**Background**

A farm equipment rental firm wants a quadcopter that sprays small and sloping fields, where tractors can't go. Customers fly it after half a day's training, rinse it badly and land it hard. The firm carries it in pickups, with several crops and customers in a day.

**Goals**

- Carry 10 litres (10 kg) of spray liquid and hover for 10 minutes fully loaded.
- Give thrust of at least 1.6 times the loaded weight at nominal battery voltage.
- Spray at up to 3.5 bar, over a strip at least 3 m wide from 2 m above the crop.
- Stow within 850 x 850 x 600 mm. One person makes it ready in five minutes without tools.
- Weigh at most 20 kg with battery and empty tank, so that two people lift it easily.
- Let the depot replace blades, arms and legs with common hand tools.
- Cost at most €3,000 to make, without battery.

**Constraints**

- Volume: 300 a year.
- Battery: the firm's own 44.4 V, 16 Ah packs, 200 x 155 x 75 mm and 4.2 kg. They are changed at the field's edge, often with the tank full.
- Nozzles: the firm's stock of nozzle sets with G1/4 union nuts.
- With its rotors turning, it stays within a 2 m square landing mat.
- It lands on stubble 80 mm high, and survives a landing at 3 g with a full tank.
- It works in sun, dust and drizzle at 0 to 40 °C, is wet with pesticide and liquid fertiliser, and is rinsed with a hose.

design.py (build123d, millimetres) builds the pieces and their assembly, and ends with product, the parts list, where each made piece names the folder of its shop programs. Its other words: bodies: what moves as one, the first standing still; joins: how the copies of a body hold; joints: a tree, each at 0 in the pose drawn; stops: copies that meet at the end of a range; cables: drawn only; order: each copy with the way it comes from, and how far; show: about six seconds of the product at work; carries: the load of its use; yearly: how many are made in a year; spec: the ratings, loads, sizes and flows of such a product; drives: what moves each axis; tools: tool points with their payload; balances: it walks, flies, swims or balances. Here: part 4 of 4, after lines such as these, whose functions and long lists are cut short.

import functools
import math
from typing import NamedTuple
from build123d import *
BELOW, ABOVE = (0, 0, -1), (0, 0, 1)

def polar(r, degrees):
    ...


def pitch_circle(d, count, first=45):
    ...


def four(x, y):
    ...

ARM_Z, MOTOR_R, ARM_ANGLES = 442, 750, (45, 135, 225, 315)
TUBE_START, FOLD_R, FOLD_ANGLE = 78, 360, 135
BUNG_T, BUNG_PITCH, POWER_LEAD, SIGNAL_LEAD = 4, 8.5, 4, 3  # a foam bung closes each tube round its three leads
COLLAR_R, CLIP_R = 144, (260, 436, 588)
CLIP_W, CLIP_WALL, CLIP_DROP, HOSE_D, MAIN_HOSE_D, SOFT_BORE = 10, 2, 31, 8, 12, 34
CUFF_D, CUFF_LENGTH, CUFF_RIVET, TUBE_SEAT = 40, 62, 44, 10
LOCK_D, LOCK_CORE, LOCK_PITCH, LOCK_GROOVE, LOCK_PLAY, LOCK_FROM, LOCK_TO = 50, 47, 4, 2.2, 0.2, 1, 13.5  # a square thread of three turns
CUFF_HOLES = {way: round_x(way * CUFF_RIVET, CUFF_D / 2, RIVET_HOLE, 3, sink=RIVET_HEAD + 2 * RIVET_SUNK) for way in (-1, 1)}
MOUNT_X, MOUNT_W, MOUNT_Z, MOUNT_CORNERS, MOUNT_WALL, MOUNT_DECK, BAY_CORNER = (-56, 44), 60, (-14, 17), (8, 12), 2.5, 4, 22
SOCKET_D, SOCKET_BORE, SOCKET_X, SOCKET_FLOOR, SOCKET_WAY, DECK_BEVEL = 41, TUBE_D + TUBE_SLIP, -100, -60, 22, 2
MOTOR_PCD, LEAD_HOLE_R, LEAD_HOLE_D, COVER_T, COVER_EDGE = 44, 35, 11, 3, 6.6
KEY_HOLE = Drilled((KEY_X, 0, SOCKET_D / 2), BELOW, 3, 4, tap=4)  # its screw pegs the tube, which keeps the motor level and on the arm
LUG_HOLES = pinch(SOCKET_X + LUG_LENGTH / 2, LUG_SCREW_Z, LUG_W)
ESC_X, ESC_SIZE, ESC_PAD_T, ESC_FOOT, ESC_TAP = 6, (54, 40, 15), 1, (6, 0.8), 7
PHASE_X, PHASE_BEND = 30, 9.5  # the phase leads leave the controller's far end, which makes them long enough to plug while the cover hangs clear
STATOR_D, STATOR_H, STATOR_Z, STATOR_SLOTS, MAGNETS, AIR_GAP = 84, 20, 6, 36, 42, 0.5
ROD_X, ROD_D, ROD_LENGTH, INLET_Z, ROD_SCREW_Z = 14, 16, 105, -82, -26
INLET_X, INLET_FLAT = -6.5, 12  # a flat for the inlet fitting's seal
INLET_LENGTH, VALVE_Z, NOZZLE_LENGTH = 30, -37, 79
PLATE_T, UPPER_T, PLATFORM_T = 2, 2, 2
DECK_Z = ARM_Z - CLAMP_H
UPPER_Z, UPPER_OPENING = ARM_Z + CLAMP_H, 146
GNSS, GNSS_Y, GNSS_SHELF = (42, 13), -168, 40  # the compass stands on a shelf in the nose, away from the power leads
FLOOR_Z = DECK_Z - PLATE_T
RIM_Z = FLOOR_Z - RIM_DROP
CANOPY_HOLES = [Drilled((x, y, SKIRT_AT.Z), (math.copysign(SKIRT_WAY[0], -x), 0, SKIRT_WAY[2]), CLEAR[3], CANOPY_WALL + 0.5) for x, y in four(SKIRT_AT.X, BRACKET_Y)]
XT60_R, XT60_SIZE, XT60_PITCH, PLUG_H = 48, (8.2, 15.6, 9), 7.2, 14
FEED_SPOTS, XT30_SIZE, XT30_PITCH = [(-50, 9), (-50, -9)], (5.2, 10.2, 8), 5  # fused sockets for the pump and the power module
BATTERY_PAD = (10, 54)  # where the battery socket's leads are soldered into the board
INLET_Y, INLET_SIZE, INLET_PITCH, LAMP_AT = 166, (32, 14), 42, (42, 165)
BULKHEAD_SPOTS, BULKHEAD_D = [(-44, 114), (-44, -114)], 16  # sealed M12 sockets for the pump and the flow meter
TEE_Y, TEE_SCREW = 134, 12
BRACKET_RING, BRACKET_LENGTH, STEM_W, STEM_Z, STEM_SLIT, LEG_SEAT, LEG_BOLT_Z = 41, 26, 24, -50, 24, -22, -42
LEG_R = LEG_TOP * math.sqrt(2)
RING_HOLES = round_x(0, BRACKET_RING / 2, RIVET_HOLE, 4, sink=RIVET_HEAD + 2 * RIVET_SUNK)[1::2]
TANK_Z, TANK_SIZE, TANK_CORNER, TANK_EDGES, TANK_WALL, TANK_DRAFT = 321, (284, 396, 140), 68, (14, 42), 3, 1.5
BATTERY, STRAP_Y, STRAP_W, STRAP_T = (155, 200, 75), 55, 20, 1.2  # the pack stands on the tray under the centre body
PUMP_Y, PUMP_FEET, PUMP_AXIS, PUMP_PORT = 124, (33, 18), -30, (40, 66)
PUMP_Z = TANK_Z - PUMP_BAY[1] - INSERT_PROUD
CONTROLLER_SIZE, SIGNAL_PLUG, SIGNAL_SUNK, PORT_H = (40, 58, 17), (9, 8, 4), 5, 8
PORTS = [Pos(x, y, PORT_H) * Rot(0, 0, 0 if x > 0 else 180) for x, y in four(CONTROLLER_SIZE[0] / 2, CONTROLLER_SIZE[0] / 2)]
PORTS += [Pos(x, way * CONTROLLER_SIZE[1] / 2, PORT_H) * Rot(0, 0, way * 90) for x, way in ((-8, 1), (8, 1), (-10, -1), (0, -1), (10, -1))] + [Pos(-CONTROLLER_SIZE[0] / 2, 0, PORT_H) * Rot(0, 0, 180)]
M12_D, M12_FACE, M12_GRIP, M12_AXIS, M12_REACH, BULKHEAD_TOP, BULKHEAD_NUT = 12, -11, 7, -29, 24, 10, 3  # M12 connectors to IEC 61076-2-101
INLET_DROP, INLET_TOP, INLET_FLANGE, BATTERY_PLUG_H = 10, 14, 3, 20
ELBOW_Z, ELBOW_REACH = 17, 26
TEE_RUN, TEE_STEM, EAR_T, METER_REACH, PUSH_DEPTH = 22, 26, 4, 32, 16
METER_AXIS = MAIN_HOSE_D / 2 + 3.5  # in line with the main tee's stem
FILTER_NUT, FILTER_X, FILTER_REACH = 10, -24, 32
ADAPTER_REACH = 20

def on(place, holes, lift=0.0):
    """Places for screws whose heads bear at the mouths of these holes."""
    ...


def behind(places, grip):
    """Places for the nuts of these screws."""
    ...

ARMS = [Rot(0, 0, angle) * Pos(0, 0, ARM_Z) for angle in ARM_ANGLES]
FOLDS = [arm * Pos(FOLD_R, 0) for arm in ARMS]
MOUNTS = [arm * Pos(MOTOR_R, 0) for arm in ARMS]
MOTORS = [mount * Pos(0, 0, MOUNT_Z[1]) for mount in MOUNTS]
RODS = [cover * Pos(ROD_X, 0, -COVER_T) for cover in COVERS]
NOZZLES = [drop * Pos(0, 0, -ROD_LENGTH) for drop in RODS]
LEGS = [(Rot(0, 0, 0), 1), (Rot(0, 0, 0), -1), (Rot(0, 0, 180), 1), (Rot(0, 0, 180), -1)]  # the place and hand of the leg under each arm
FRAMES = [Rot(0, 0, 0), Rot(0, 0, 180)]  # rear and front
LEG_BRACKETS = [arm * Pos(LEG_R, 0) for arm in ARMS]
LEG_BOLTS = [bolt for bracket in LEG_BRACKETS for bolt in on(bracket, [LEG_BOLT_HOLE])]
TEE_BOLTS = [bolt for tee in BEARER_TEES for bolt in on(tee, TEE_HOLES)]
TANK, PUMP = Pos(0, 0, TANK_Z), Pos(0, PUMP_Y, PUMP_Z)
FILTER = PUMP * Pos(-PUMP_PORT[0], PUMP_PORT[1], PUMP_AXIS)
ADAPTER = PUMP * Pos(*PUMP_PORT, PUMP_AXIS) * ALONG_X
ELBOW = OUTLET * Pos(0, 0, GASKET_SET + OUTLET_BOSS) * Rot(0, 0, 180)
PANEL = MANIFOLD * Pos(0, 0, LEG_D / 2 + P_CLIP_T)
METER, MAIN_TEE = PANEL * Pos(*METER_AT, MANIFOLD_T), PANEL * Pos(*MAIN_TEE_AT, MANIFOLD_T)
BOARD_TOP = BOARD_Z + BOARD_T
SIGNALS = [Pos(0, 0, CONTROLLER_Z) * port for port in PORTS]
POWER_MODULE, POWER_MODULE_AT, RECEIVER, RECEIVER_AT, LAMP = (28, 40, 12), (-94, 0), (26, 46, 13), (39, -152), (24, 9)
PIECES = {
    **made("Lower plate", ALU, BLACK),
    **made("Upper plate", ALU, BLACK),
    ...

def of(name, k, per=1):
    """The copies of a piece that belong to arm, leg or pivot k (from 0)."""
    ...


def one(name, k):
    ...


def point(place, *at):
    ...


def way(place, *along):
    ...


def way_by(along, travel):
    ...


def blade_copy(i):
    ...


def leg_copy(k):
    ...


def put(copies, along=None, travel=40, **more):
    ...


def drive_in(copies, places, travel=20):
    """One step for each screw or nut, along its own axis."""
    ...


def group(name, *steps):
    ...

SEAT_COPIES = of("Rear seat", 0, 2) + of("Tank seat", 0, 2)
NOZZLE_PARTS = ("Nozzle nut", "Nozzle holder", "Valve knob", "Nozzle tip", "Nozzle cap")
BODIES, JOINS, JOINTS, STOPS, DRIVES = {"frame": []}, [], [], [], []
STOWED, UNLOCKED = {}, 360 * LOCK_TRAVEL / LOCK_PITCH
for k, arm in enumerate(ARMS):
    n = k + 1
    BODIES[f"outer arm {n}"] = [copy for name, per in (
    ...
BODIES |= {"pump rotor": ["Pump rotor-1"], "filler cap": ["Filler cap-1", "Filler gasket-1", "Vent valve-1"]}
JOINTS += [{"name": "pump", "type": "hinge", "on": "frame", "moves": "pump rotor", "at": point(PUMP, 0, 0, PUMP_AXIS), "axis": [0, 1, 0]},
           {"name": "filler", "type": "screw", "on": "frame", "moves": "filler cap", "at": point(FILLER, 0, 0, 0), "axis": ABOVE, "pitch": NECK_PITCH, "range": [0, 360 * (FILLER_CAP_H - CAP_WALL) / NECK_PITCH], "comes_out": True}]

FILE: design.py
DRIVES.append({"joint": "pump", "by": ["Pump case-1", "Pump rotor-1"], "rated": 0.19, "peak": 0.4, "speed": 3000 * 6})
JOINS += [["Flight controller-1", "Platform-1", "glue"], ["Satellite receiver-1", "Upper plate-1", "glue"],
          *[[module, "Lower plate-1", "glue"] for module in ("Power module-1", "Radio receiver-1", "Status lamp-1")]]  # adhesive foam tape, which damps and peels off
JOINS += [["Battery plug-1", "Battery socket-1", "press"], *[[one("Feed plug", k), one("Feed socket", k), "press"] for k in range(2)],
          *[[plug, "Flight controller-1", "press"] for plug in of("Signal plug", 0, len(PORTS))]]  # plugged by hand and held by their sprung contacts
JOINS += [*[[socket, "Distribution board-1", "solder"] for socket in of("Feed socket", 0, 2)], ["Rim seal-1", "Lower plate-1", "glue"], ["Filler basket-1", "Filler neck-1", "rests"]]
JOINS += [["Filler neck-1", "Tank-1", "weld"], ["Outlet neck-1", "Tank-1", "weld"]]  # spin welds
JOINS += [[strap, held, "tie"] for strap in of("Battery strap", 0, 2) for held in ("Battery-1", "Battery tray-1")]  # drawn tight through the buckle and closed by hook and loop
JOINS += [["Vent valve-1", "Filler cap-1", "snap"], *[[mat, "Battery tray-1", "glue"] for mat in of("Battery mat", 0, 2)], *[[clip, leg_copy(2), "clamp"] for clip in of("Leg clip", 0, 2)]]


def arm_steps(k):
    """Rotor, motor, spray cover, motor head and arm are each built aside."""
    n, out, back = k + 1, way(ARMS[k], 1, 0, 0), way(ARMS[k], -1, 0, 0)
    outer, inner, clips = of("Bearing outer ring", k, 2), of("Bearing inner ring", k, 2), of("Hose clip", k, 3)
    return [
        group(f"bell {n}", put(one("Bell", k)), put(one("Motor shaft", k), ABOVE, 50), put(one("Rotor ring", k), BELOW), put(one("Magnet ring", k), BELOW), put(one("Shaft spacer", k), BELOW)),
        group(f"motor {n}", put(one("Motor base", k)), put([outer[0], inner[0]], BELOW), put(one("Bearing spacer", k), ABOVE), put(one("Preload spring", k), ABOVE), put([outer[1], inner[1]], ABOVE),
              put(one("Stator", k), ABOVE), put(f"@bell {n}", ABOVE, 50), put(one("End washer", k), BELOW), put(one("End screw", k), BELOW)),
        group(f"cover {n}", put(one("Mount cover", k)), put(one("Rod flange", k), BELOW), put(of("Flange screw", k, 4), BELOW), put(one("Thermal pad", k), ABOVE), put(one("Speed controller", k), ABOVE),
              put(of("Controller screw", k, 4), BELOW), put(one("Drop rod", k), BELOW), put(one("Rod screw", k), back), put(one("Inlet fitting", k), back), put(one("Nozzle seal", k), BELOW), put([one(part, k) for part in NOZZLE_PARTS], BELOW)),
        group(f"head {n}", put(one("Motor mount", k)), put(one("Deck grommet", k), ABOVE), put(f"@motor {n}", ABOVE), put(of("Motor screw", k, 4), BELOW), put(f"@cover {n}", BELOW), put(of("Cover screw", k, 4), BELOW, 130)),
        group(f"sleeve {n}", put(one("Lock sleeve", k)), put(one("Lock ring", k), out)),
        group(f"arm {n}", put(one("Hinge root", k)), put(one("Hinge tip", k), out), put(one("Hinge pin", k), ABOVE), put(one("Inner tube", k), back, 70), put(one("Outer tube", k), out, 70),
              *drive_in(of("Root rivet", k, 4) + of("Tip rivet", k, 4), on(FOLDS[k], CUFF_HOLES[-1] + CUFF_HOLES[1])),
              put(f"@sleeve {n}", path=[way_by(out, 4 * LOCK_PITCH), way_by(out, 370)], lead=LOCK_PITCH, at=point(FOLDS[k], 0, 0, 0)), put(clips[1], out, 280), put(clips[2], out, 120),
              put(clips[0], back, 200), put(one("Leg bracket", k), back, 140), *drive_in(of("Ring rivet", k, 2), on(LEG_BRACKETS[k], RING_HOLES)), put(one("Root collar", k), back, 100), put(one("Tube bung", k), back),
              put(f"@head {n}", out, 60), *drive_in([one("Key screw", k), one("Pinch screw", k)], on(MOUNTS[k], [KEY_HOLE, LUG_HOLES[0]]), 30))]


def skid_steps(j):
    """One U of the landing gear: its second leg comes onto the ground tube and the bearer together."""
    first, second, side = 2 * j + 1, 2 * j, way(FRAMES[j], 1, 0, 0)
    legs = [group(f"leg {k + 1}", put(leg_copy(k)), put(one("Corner pad", k), along=None) | {"along": leg_copy(k)}, put(one("Bearer tee", k), ABOVE, 60),
                  put(one("Skid coupler", k), way(LEGS[k][0], -LEGS[k][1], 0, 0))) for k in (first, second)]
    bolts = TEE_BOLTS[4 * j:4 * j + 4]
    return [*legs, group(f"skid {j + 1}", put(f"@leg {first + 1}"), put([one("Ground tube", j), one("Bearer", j)], side), put(f"@leg {second + 1}", side), put(of("Coupler screw", j, 4), ABOVE, 30),
                         *drive_in(of("Tee bolt", j, 4), bolts, 40), *drive_in(of("Tee nut", j, 4), behind(bolts, STEM_W)))]


def propeller_steps(k):
    washers, blades = of("Blade washer", k, 4), (2 * k, 2 * k + 1)
    return [group(f"propeller {k + 1}", put(one("Hub", k)), put(of("Blade bush", k, 2), ABOVE), put(of("Wave washer", k, 2), ABOVE), put(washers[::2], ABOVE),
                  *[step for i in blades for step in (group(f"blade {i + 1}", put(one("Blade sleeve", i)), put(blade_copy(i), ABOVE)), put(f"@blade {i + 1}", ABOVE))],
                  put(washers[1::2], ABOVE), put(one("Hub plate", k), ABOVE), put(of("Pivot screw", k, 2), ABOVE)), put(f"@propeller {k + 1}", ABOVE), put(of("Hub screw", k, 4), ABOVE)]


PANEL_OUT, PANEL_IN = way(PANEL, *ABOVE), way(PANEL, *BELOW)
# The battery socket's leads are soldered to the board on the bench, and the two go in together. Leads are drawn through each arm before its head goes on,
# and the long hoses are pushed in before the canopy; these have no step here
ORDER = [
    put("Lower plate-1"), put("Rim seal-1", BELOW), *[step for k in range(4) for step in (group(f"saddle {k + 1}", put(one("Saddle", k)), put(one("Arm dowel", k), BELOW)), put(f"@saddle {k + 1}", ABOVE))],
    put(of("Saddle screw", 0, 16), BELOW), put(of("Canopy bracket", 0, 4), ABOVE), put(of("Bracket screw", 0, 8), BELOW), put(of("Board spacer", 0, 4), ABOVE), put(of("Spacer screw", 0, 4), BELOW),
    group("board", put("Distribution board-1"), put(of("Power socket", 0, 4) + of("Feed socket", 0, 2), ABOVE)), put(["@board", "Battery socket-1"], ABOVE), put(of("Platform spacer", 0, 4), ABOVE),
    put(of("Bulkhead socket", 0, 2), BELOW), put([*of("Bulkhead nut", 0, 2), "Power module-1", "Radio receiver-1"], ABOVE),
    put(of("Socket screw", 0, 2), ABOVE), put([*of("Socket nut", 0, 2), "Status lamp-1", *of("Branch tee", 0, 2)], BELOW), put(of("Fitting screw", 1, 4), BELOW), put(of("Fitting nut", 1, 4), ABOVE),
    *[step for k in range(4) for step in (*arm_steps(k), put(f"@arm {k + 1}", ABOVE, 80))],
    put(of("Power plug", 0, 4) + of("Feed plug", 0, 2), ABOVE), put("Platform-1", ABOVE), put(of("Platform screw", 0, 4), ABOVE), put("Flight controller-1", ABOVE),
    *[put(one("Signal plug", i), way(place, 1, 0, 0), 10) for i, place in enumerate(SIGNALS)],
    put(of("Clamp cap", 0, 4), ABOVE), put("Upper plate-1", ABOVE), put(of("Clamp screw", 0, 16), ABOVE, 50), put("Satellite receiver-1", ABOVE),
    *skid_steps(0), *skid_steps(1),
    group("outlet", put("Outlet cap-1"), put("Strainer-1", ABOVE), put("Outlet elbow-1", BELOW)),
    group("pump", put(["Pump case-1", "Pump rotor-1"]), put("Suction filter-1", (-1, 0, 0)), put("Pump adapter-1", (1, 0, 0))),
    group("filler", put("Filler cap-1"), put("Filler gasket-1", BELOW), put("Vent valve-1", ABOVE)),
    group("meter", put("Flow meter-1"), put("Meter link-1", way(METER, 1, 0, 0)), put("Main tee-1", way(METER, 1, 0, 0))),
    group("manifold", put("Manifold plate-1"), put("@meter", PANEL_OUT), put(of("Fitting screw", 0, 4), PANEL_OUT), put(of("Fitting nut", 0, 4), PANEL_IN)),
    group("undercarriage", put("Tank-1"), put("Filler neck-1", ABOVE), put("Outlet neck-1", BELOW), put(of("Seat insert", 0, 8), ABOVE), put(of("Pump insert", 0, 4), BELOW), put("@pump", BELOW, 80),
          put(of("Pump screw", 0, 4), BELOW, 80), put("@outlet", BELOW, 60), put("Battery tray-1", ABOVE), put(of("Battery mat", 0, 2), ABOVE), put(SEAT_COPIES, ABOVE), put(of("Seat screw", 0, 8), ABOVE),
          put("@skid 1", path=[[0, 0, 30], [0, 200, 0]]), put("@skid 2", path=[[0, 0, 30], [0, -150, 0]]), put(of("Seat cap", 0, 4), ABOVE), put(of("Bearer screw", 0, 8), ABOVE),
          put("Filler basket-1", ABOVE, 60), put("@filler", ABOVE), put(of("Leg clip", 0, 2), in_place="opened"), put("@manifold", PANEL_OUT), put(of("Clip screw", 0, 2), PANEL_OUT), put(of("Clip nut", 0, 2), PANEL_IN, 8)),
    put("@undercarriage", BELOW, 200), *drive_in(of("Leg bolt", 0, 4), LEG_BOLTS, 40), *drive_in(of("Leg nut", 0, 4), behind(LEG_BOLTS, STEM_W)), put(of("Bulkhead plug", 0, 2), BELOW, 12),
    put("Canopy-1", ABOVE, 120), *drive_in(of("Canopy washer", 0, 4) + of("Canopy screw", 0, 4), on(Pos(0, 0, RIM_Z), 2 * CANOPY_HOLES)),
    *[step for k in range(4) for step in propeller_steps(k)],
    put("Battery-1", (1, 0, 0), 350), put(of("Battery strap", 0, 2), in_place="threaded"), put("Battery plug-1", BELOW, 20)]


def route(d, finish, start, end, *runs):
    """A cable or hose through runs of (body, place, points); start and end are its headings in the first and the last place."""
    stations = [(body, Vector(point(place, *at))) for body, place, points in runs for at in points]
    spans = [b - a for (_, a), (_, b) in zip(stations, stations[1:])]
    headings = [way(runs[0][1], *start), *[way(HERE, *(a / a.dot(a) + b / b.dot(b))) for a, b in zip(spans, spans[1:])], way(runs[-1][1], *end)]
    return {"d": d, "finish": finish, "through": [[body, point(HERE, *at), heading] for (body, at), heading in zip(stations, headings)]}


def fixed(d, finish, start, end, *points):
    return route(d, finish, start, end, ("frame", HERE, points))


def snaking(start, end, across, first_turn, last_turn):
    """A lead in an arm tube: it snakes, which is the fold's slack, and its place across the bundle turns from one angle to another."""
    count = 2 * round((end - start) / SNAKE[0] / 2)
    return [(start + (end - start) * i / count, across * math.cos(turn) + SNAKE[1] * (0, 1, 0, -1)[i % 4], across * math.sin(turn))
            for i in range(count + 1) for turn in [math.radians(first_turn + (last_turn - first_turn) * i / count)]]


def through_arm(k, side, begin, finish):
    """From the centre bay through the bung, both tubes and the hinge, where the leads lie one over another, into the motor mount. Near the compass they are twisted."""
    bung, across = [(TUBE_START + x, side * BUNG_PITCH, 0) for x in (-2, BUNG_T + 2)], side * (POWER_LEAD + 0.2)
    mount = [(MOTOR_R + x, y, z) for x, y, z in ((SOCKET_FLOOR + 4, across, -2), *finish)]
    return [("frame", ARMS[k], [*begin, *bung, *snaking(TUBE_START + 30, FOLD_R - 32, across, 0, 450), (FOLD_R - TUBE_SEAT, 1, across)]),
            (f"outer arm {k + 1}", ARMS[k], [(FOLD_R + TUBE_SEAT, 1, across), *snaking(FOLD_R + 32, MOTOR_R + SOCKET_FLOOR - 20, across, 90, 0), *mount])]


def phase_lead(x, y):
    """Up from the controller, back over it beside the other two, and up through the grommet, where it lies at x, y in their bundle."""
    top, deck = MOUNT_Z[0] + ESC_FOOT[1] + ESC_SIZE[2], MOUNT_Z[1] - MOUNT_DECK
    over = [(PHASE_X - PHASE_BEND + u, 2.2 * y, top + v) for u, v in (polar(PHASE_BEND, angle) for angle in (0, 45, 90, 100))]
    rise = [(x - LEAD_HOLE_R + PHASE_BEND - u, spread * y, deck - v) for angle, spread in ((100, 2.2), (90, 2.2), (45, 1.4), (0, 1)) for u, v in [polar(PHASE_BEND, angle)]]
    return [*over, *rise, (x - LEAD_HOLE_R, y, MOUNT_Z[1] + STATOR_Z - 2.5)]


def arm_cables(k):
    arm, outer, esc_x, sx, sy = ARMS[k], f"outer arm {k + 1}", ESC_X - ESC_SIZE[0] / 2, *four(1, 1)[k]
    plug = (XT60_R + XT60_SIZE[0] / 2, BOARD_TOP + XT60_SIZE[2] + 10 - ARM_Z)
    port = (arm.inverse() * Pos(*LEADS[k])).position
    cables = [route(POWER_LEAD, finish, FORWARD, FORWARD, *through_arm(k, side, [(plug[0], side * XT60_PITCH / 2, plug[1])], [(esc_x, side * 11, -9)])) for side, finish in POLES]
    cables.append(route(SIGNAL_LEAD, GREY_LEAD, (1, -sx * sy, 0), FORWARD, *through_arm(k, 0, [tuple(port), (XT60_R, -6 * sx * sy, 21), (TUBE_START - 15, -sx * sy, 8)], [(esc_x, 0, -10)])))
    cables += [route(3, BLACK_LEAD, ABOVE, ABOVE, (outer, MOUNTS[k], phase_lead(x, y))) for x, y in pitch_circle(3.6, 3, 180)]
    side, inlet = sx * sy, MOTOR_R + ROD_X + INLET_X - INLET_LENGTH
    cables.append(route(HOSE_D, ARM_HOSE, (sx, 0, 0), FORWARD, ("frame", HERE, [(sx * TEE_RUN, sy * TEE_Y, BRANCH_Z), (sx * 70, sy * (TEE_Y + 6), BRANCH_Z)]),
                        ("frame", arm, [(LEG_R, side * 30, -CLIP_DROP - 2), *[(CLIP_R[0] + x, 0, -CLIP_DROP) for x in (-CLIP_W / 2, CLIP_W / 2)], (FOLD_R - 50, 4, -CLIP_DROP - 10)]),
                        (outer, arm, [(FOLD_R + 25, 4, -CLIP_DROP - 10), *[(r + x, 0, -CLIP_DROP) for r in CLIP_R[1:] for x in (-CLIP_W / 2, CLIP_W / 2)], (inlet - 70, 0, -65), (inlet, 0, MOUNT_Z[0] - COVER_T + INLET_Z)])))
    return cables


# Rails and leads
#   44.4 V (50.4 full), 75 A in loaded hover and 226 A at peak: battery with its 250 A fuse, anti-spark plug (the isolator), two 8 AWG leads, distribution board
#   44.4 V, 56 A at peak: XT60 socket and plug, two 12 AWG leads in each arm, speed controller (80 A), three phase leads, stator
#   44.4 V, 1.4 A, fused at 4 A on the board: XT30 socket and plug, two leads to the rear M12 socket, and its plug's cable to the pump's own driver
#   44.4 V, 0.4 A, fused at 2 A on the board: XT30 socket and plug, two leads to the power module, which gives 5 V, 3 A to the flight controller
#   5 V and signal, one plug and multi-core lead each at the flight controller: four speed controllers, radio and satellite receivers, lamp, and by the M12 sockets pump and flow meter
#   The rotors have no brake or encoder, and the aircraft no stop button: the pilot disarms it by radio
#   The phase leads' bullet plugs, the braided sleeve that guards each arm's leads from rivets and hinge, and the cable ties aren't drawn
HERE, FORWARD, REARWARD, NOSEWARD = Pos(0, 0, 0), (1, 0, 0), (0, 1, 0), (0, -1, 0)
BLACK_LEAD, GREY_LEAD, HOSE, ARM_HOSE = "black rubber", "grey rubber", "#ece4dc plastic", "#26282c plastic"
POLES, SNAKE = ((1, "red rubber"), (-1, BLACK_LEAD)), (24, 7)  # a quarter wave's length, and its swing
BRANCH_Z, LEADS = FLOOR_Z - HOSE_D / 2 - 3.5, [point(place, SIGNAL_PLUG[0] - SIGNAL_SUNK, 0, 0) for place in SIGNALS]
(GX, GY), BULKHEAD_Z, M12_Z = BULKHEAD_SPOTS[0], FLOOR_Z + BULKHEAD_TOP, FLOOR_Z + M12_AXIS
FEED_X, FEED_Z, MODULE_Z, LEFTWARD = FEED_SPOTS[0][0] - XT30_SIZE[0] / 2, BOARD_TOP + XT30_SIZE[2] + 10, DECK_Z + POWER_MODULE[2], (-1, 0, 0)

CABLES = [cable for k in range(4) for cable in arm_cables(k)]
for side, finish in POLES:
    x, (pump_y, module_y) = side * BATTERY_PAD[0], (y + side * XT30_PITCH / 2 for _, y in FEED_SPOTS)
    CABLES += [
        fixed(6.5, finish, REARWARD, ABOVE, (x, BATTERY[1] / 2, 358), (x, INLET_Y - 32, 358), (x, INLET_Y, DECK_Z - INLET_DROP - BATTERY_PLUG_H)),
        fixed(6.5, finish, ABOVE, BELOW, (x, INLET_Y, DECK_Z + INLET_TOP), (x, INLET_Y - 22, UPPER_Z - 8), (x, INLET_Y - 44, UPPER_Z - 10), (x, BATTERY_PAD[1] + 44, UPPER_Z - 10), (x, BATTERY_PAD[1] + 22, UPPER_Z - 10), (x, BATTERY_PAD[1], BOARD_TOP)),
        fixed(2, finish, LEFTWARD, BELOW, (FEED_X, pump_y, FEED_Z), (FEED_X - 10 + 2 * side, pump_y + 12, FEED_Z + 7), (-46 + 1.5 * side, 42, 461), (-30 + 1.5 * side, 70, 456), (GX + 8 + 2 * side, GY - 16, 448), (GX + 2 * side, GY - 2, BULKHEAD_Z)),
        fixed(2, finish, LEFTWARD, BELOW, (FEED_X, module_y, FEED_Z), (FEED_X - 20, module_y, FEED_Z), (POWER_MODULE_AT[0] + 6, module_y, MODULE_Z))]
CABLES += [
    fixed(SIGNAL_LEAD, GREY_LEAD, REARWARD, BELOW, LEADS[4], (-18, 60, 462), (-28, 84, 459), (GX + 6, GY - 8, 450), (GX, GY + 3, BULKHEAD_Z)),
    fixed(SIGNAL_LEAD, GREY_LEAD, ABOVE, NOSEWARD, (*LAMP_AT, FLOOR_Z), (*LAMP_AT, DECK_Z + 4), (32, 140, 445), (22, 90, 452), (18, 58, 464), LEADS[5]),
    fixed(SIGNAL_LEAD, GREY_LEAD, ABOVE, REARWARD, (GX, -GY, BULKHEAD_Z), (GX + 8, 16 - GY, 446), (-20, -60, 462), LEADS[6]),
    fixed(SIGNAL_LEAD, GREY_LEAD, REARWARD, REARWARD, (0, GNSS_Y + GNSS[0] / 2, UPPER_Z + UPPER_T + 4), (0, -UPPER_OPENING / 2, UPPER_Z + UPPER_T + 3), LEADS[7]),
    fixed(SIGNAL_LEAD, GREY_LEAD, REARWARD, REARWARD, (RECEIVER_AT[0] - 6, RECEIVER_AT[1] + RECEIVER[1] / 2, DECK_Z + 6), (24, -98, 443), (14, -62, 460), LEADS[8]),
    fixed(SIGNAL_LEAD, GREY_LEAD, ABOVE, FORWARD, (*POWER_MODULE_AT, MODULE_Z), (-78, 0, 455), (-50, 0, 463), LEADS[9]),
    # From the M12 plugs: round the tank's -x side to the pump, and down the leg to the flow meter
    fixed(5, BLACK_LEAD, LEFTWARD, FORWARD, (GX - M12_REACH, GY, M12_Z), *[(x, GY, z) for x, z in ((-100, 366), (-140, 330), (-149, 290), (-115, 243))], (-23, GY, PUMP_Z + PUMP_AXIS)),
    route(4, BLACK_LEAD, ABOVE, FORWARD, ("frame", METER, [(0, 0, 26), (16, 12, 38), (60, 14, 28)]), ("frame", HERE, [(-160, -105, 365), (-110, -112, 386), (GX - M12_REACH, -GY, M12_Z)])),
    # Hoses: outlet to suction filter, pump to flow meter
    route(MAIN_HOSE_D, HOSE, FORWARD, REARWARD, ("frame", ELBOW, [(ELBOW_REACH, 0, ELBOW_Z)]), ("frame", HERE, [(-76, 40, 138), (-68, 104, 196)]), ("frame", FILTER, [(FILTER_X, -FILTER_REACH, 0)])),
    route(MAIN_HOSE_D, HOSE, ABOVE, FORWARD, ("frame", ADAPTER, [(0, 0, ADAPTER_REACH)]),
          ("frame", HERE, [(98, 175, 216), (113, 135, 200), (80, 50, 170), (66, -80, 168), (-5, -150, 160), (-77, -152, 138), (-140, -150, 146), (-196, -136, 168)]), ("frame", METER, [(-METER_REACH, 0, METER_AXIS)])),
    route(HOSE_D, HOSE, NOSEWARD, NOSEWARD, ("frame", MAIN_TEE, [(0, -TEE_RUN, METER_AXIS)]), ("frame", HERE, [(-172, -148, 356), (-165, -118, 390), (-110, -80, BRANCH_Z), (-32, -76, BRANCH_Z), (0, TEE_STEM - TEE_Y, BRANCH_Z)])),
    route(HOSE_D, HOSE, REARWARD, REARWARD, ("frame", MAIN_TEE, [(0, TEE_RUN, METER_AXIS)]), ("frame", HERE, [(-160, -20, 335), (-120, 45, 396), (-80, 68, BRANCH_Z), (-32, 76, BRANCH_Z), (0, TEE_Y - TEE_STEM, BRANCH_Z)]))]

SPIN = {f"rotor {n}": STOWED[n][f"rotor {n}"] + (1440 if n % 2 else -1800) for n in STOWED}
product = {
    "name": "Folding four-rotor crop sprayer, 10 litres",
    "yearly": 300,
    "pieces": PIECES,
    "bodies": BODIES,
    "joins": JOINS,
    "joints": JOINTS,
    "stops": STOPS,
    "drives": DRIVES,
    "tools": [{"on": "Tank-1", "at": [0, 0, TANK_Z - TANK_SIZE[2] / 2], "payload_kg": 10}],
    "balances": True,  # it flies
    "cables": CABLES,
    "order": ORDER,
    "show": [{"move": {**SPIN, "pump": 1440}, "seconds": 3, "steady": True},
             {"move": {joint: value for stowed in STOWED.values() for joint, value in stowed.items() if not joint.startswith("rotor")}, "seconds": 1.2},
             {"move": {f"fold {n}": FOLD_ANGLE for n in STOWED}, "seconds": 1.8}],
    "carries": [{"on": ["Tank-1"], "newtons": 100}],
    "spec": {
        "grams": 15000,
        "volts": 44.4, "watts": 3300, "run_hours": 0.17,  # loaded hover, on four fifths of the charge
        "loads": [{"on": "Motor mount-1", "newtons": 150, "way": ABOVE, "at": point(MOTORS[0], 0, 0, 0)}, {"joint": "rotor 1", "newton_metres": 5}, {"in": "Drop rod-1", "bar": 3.5}],
        "mates": [["Drop rod-1", "G1/4"], ["Outlet cap-1", "G1/4"]],
        "flows": [{"of": "water", "bar": 0.02, "in": point(TANK, 0, 0, -TANK_SIZE[2] / 2), "out": point(ELBOW, ELBOW_REACH - 2, 0, ELBOW_Z)},
                  {"of": "water", "bar": 3.5, "in": point(RODS[0], 2 + INLET_X - INLET_LENGTH, 0, INLET_Z), "out": point(NOZZLES[0], 0, 0, 2.5 - NOZZLE_LENGTH)}]},
}
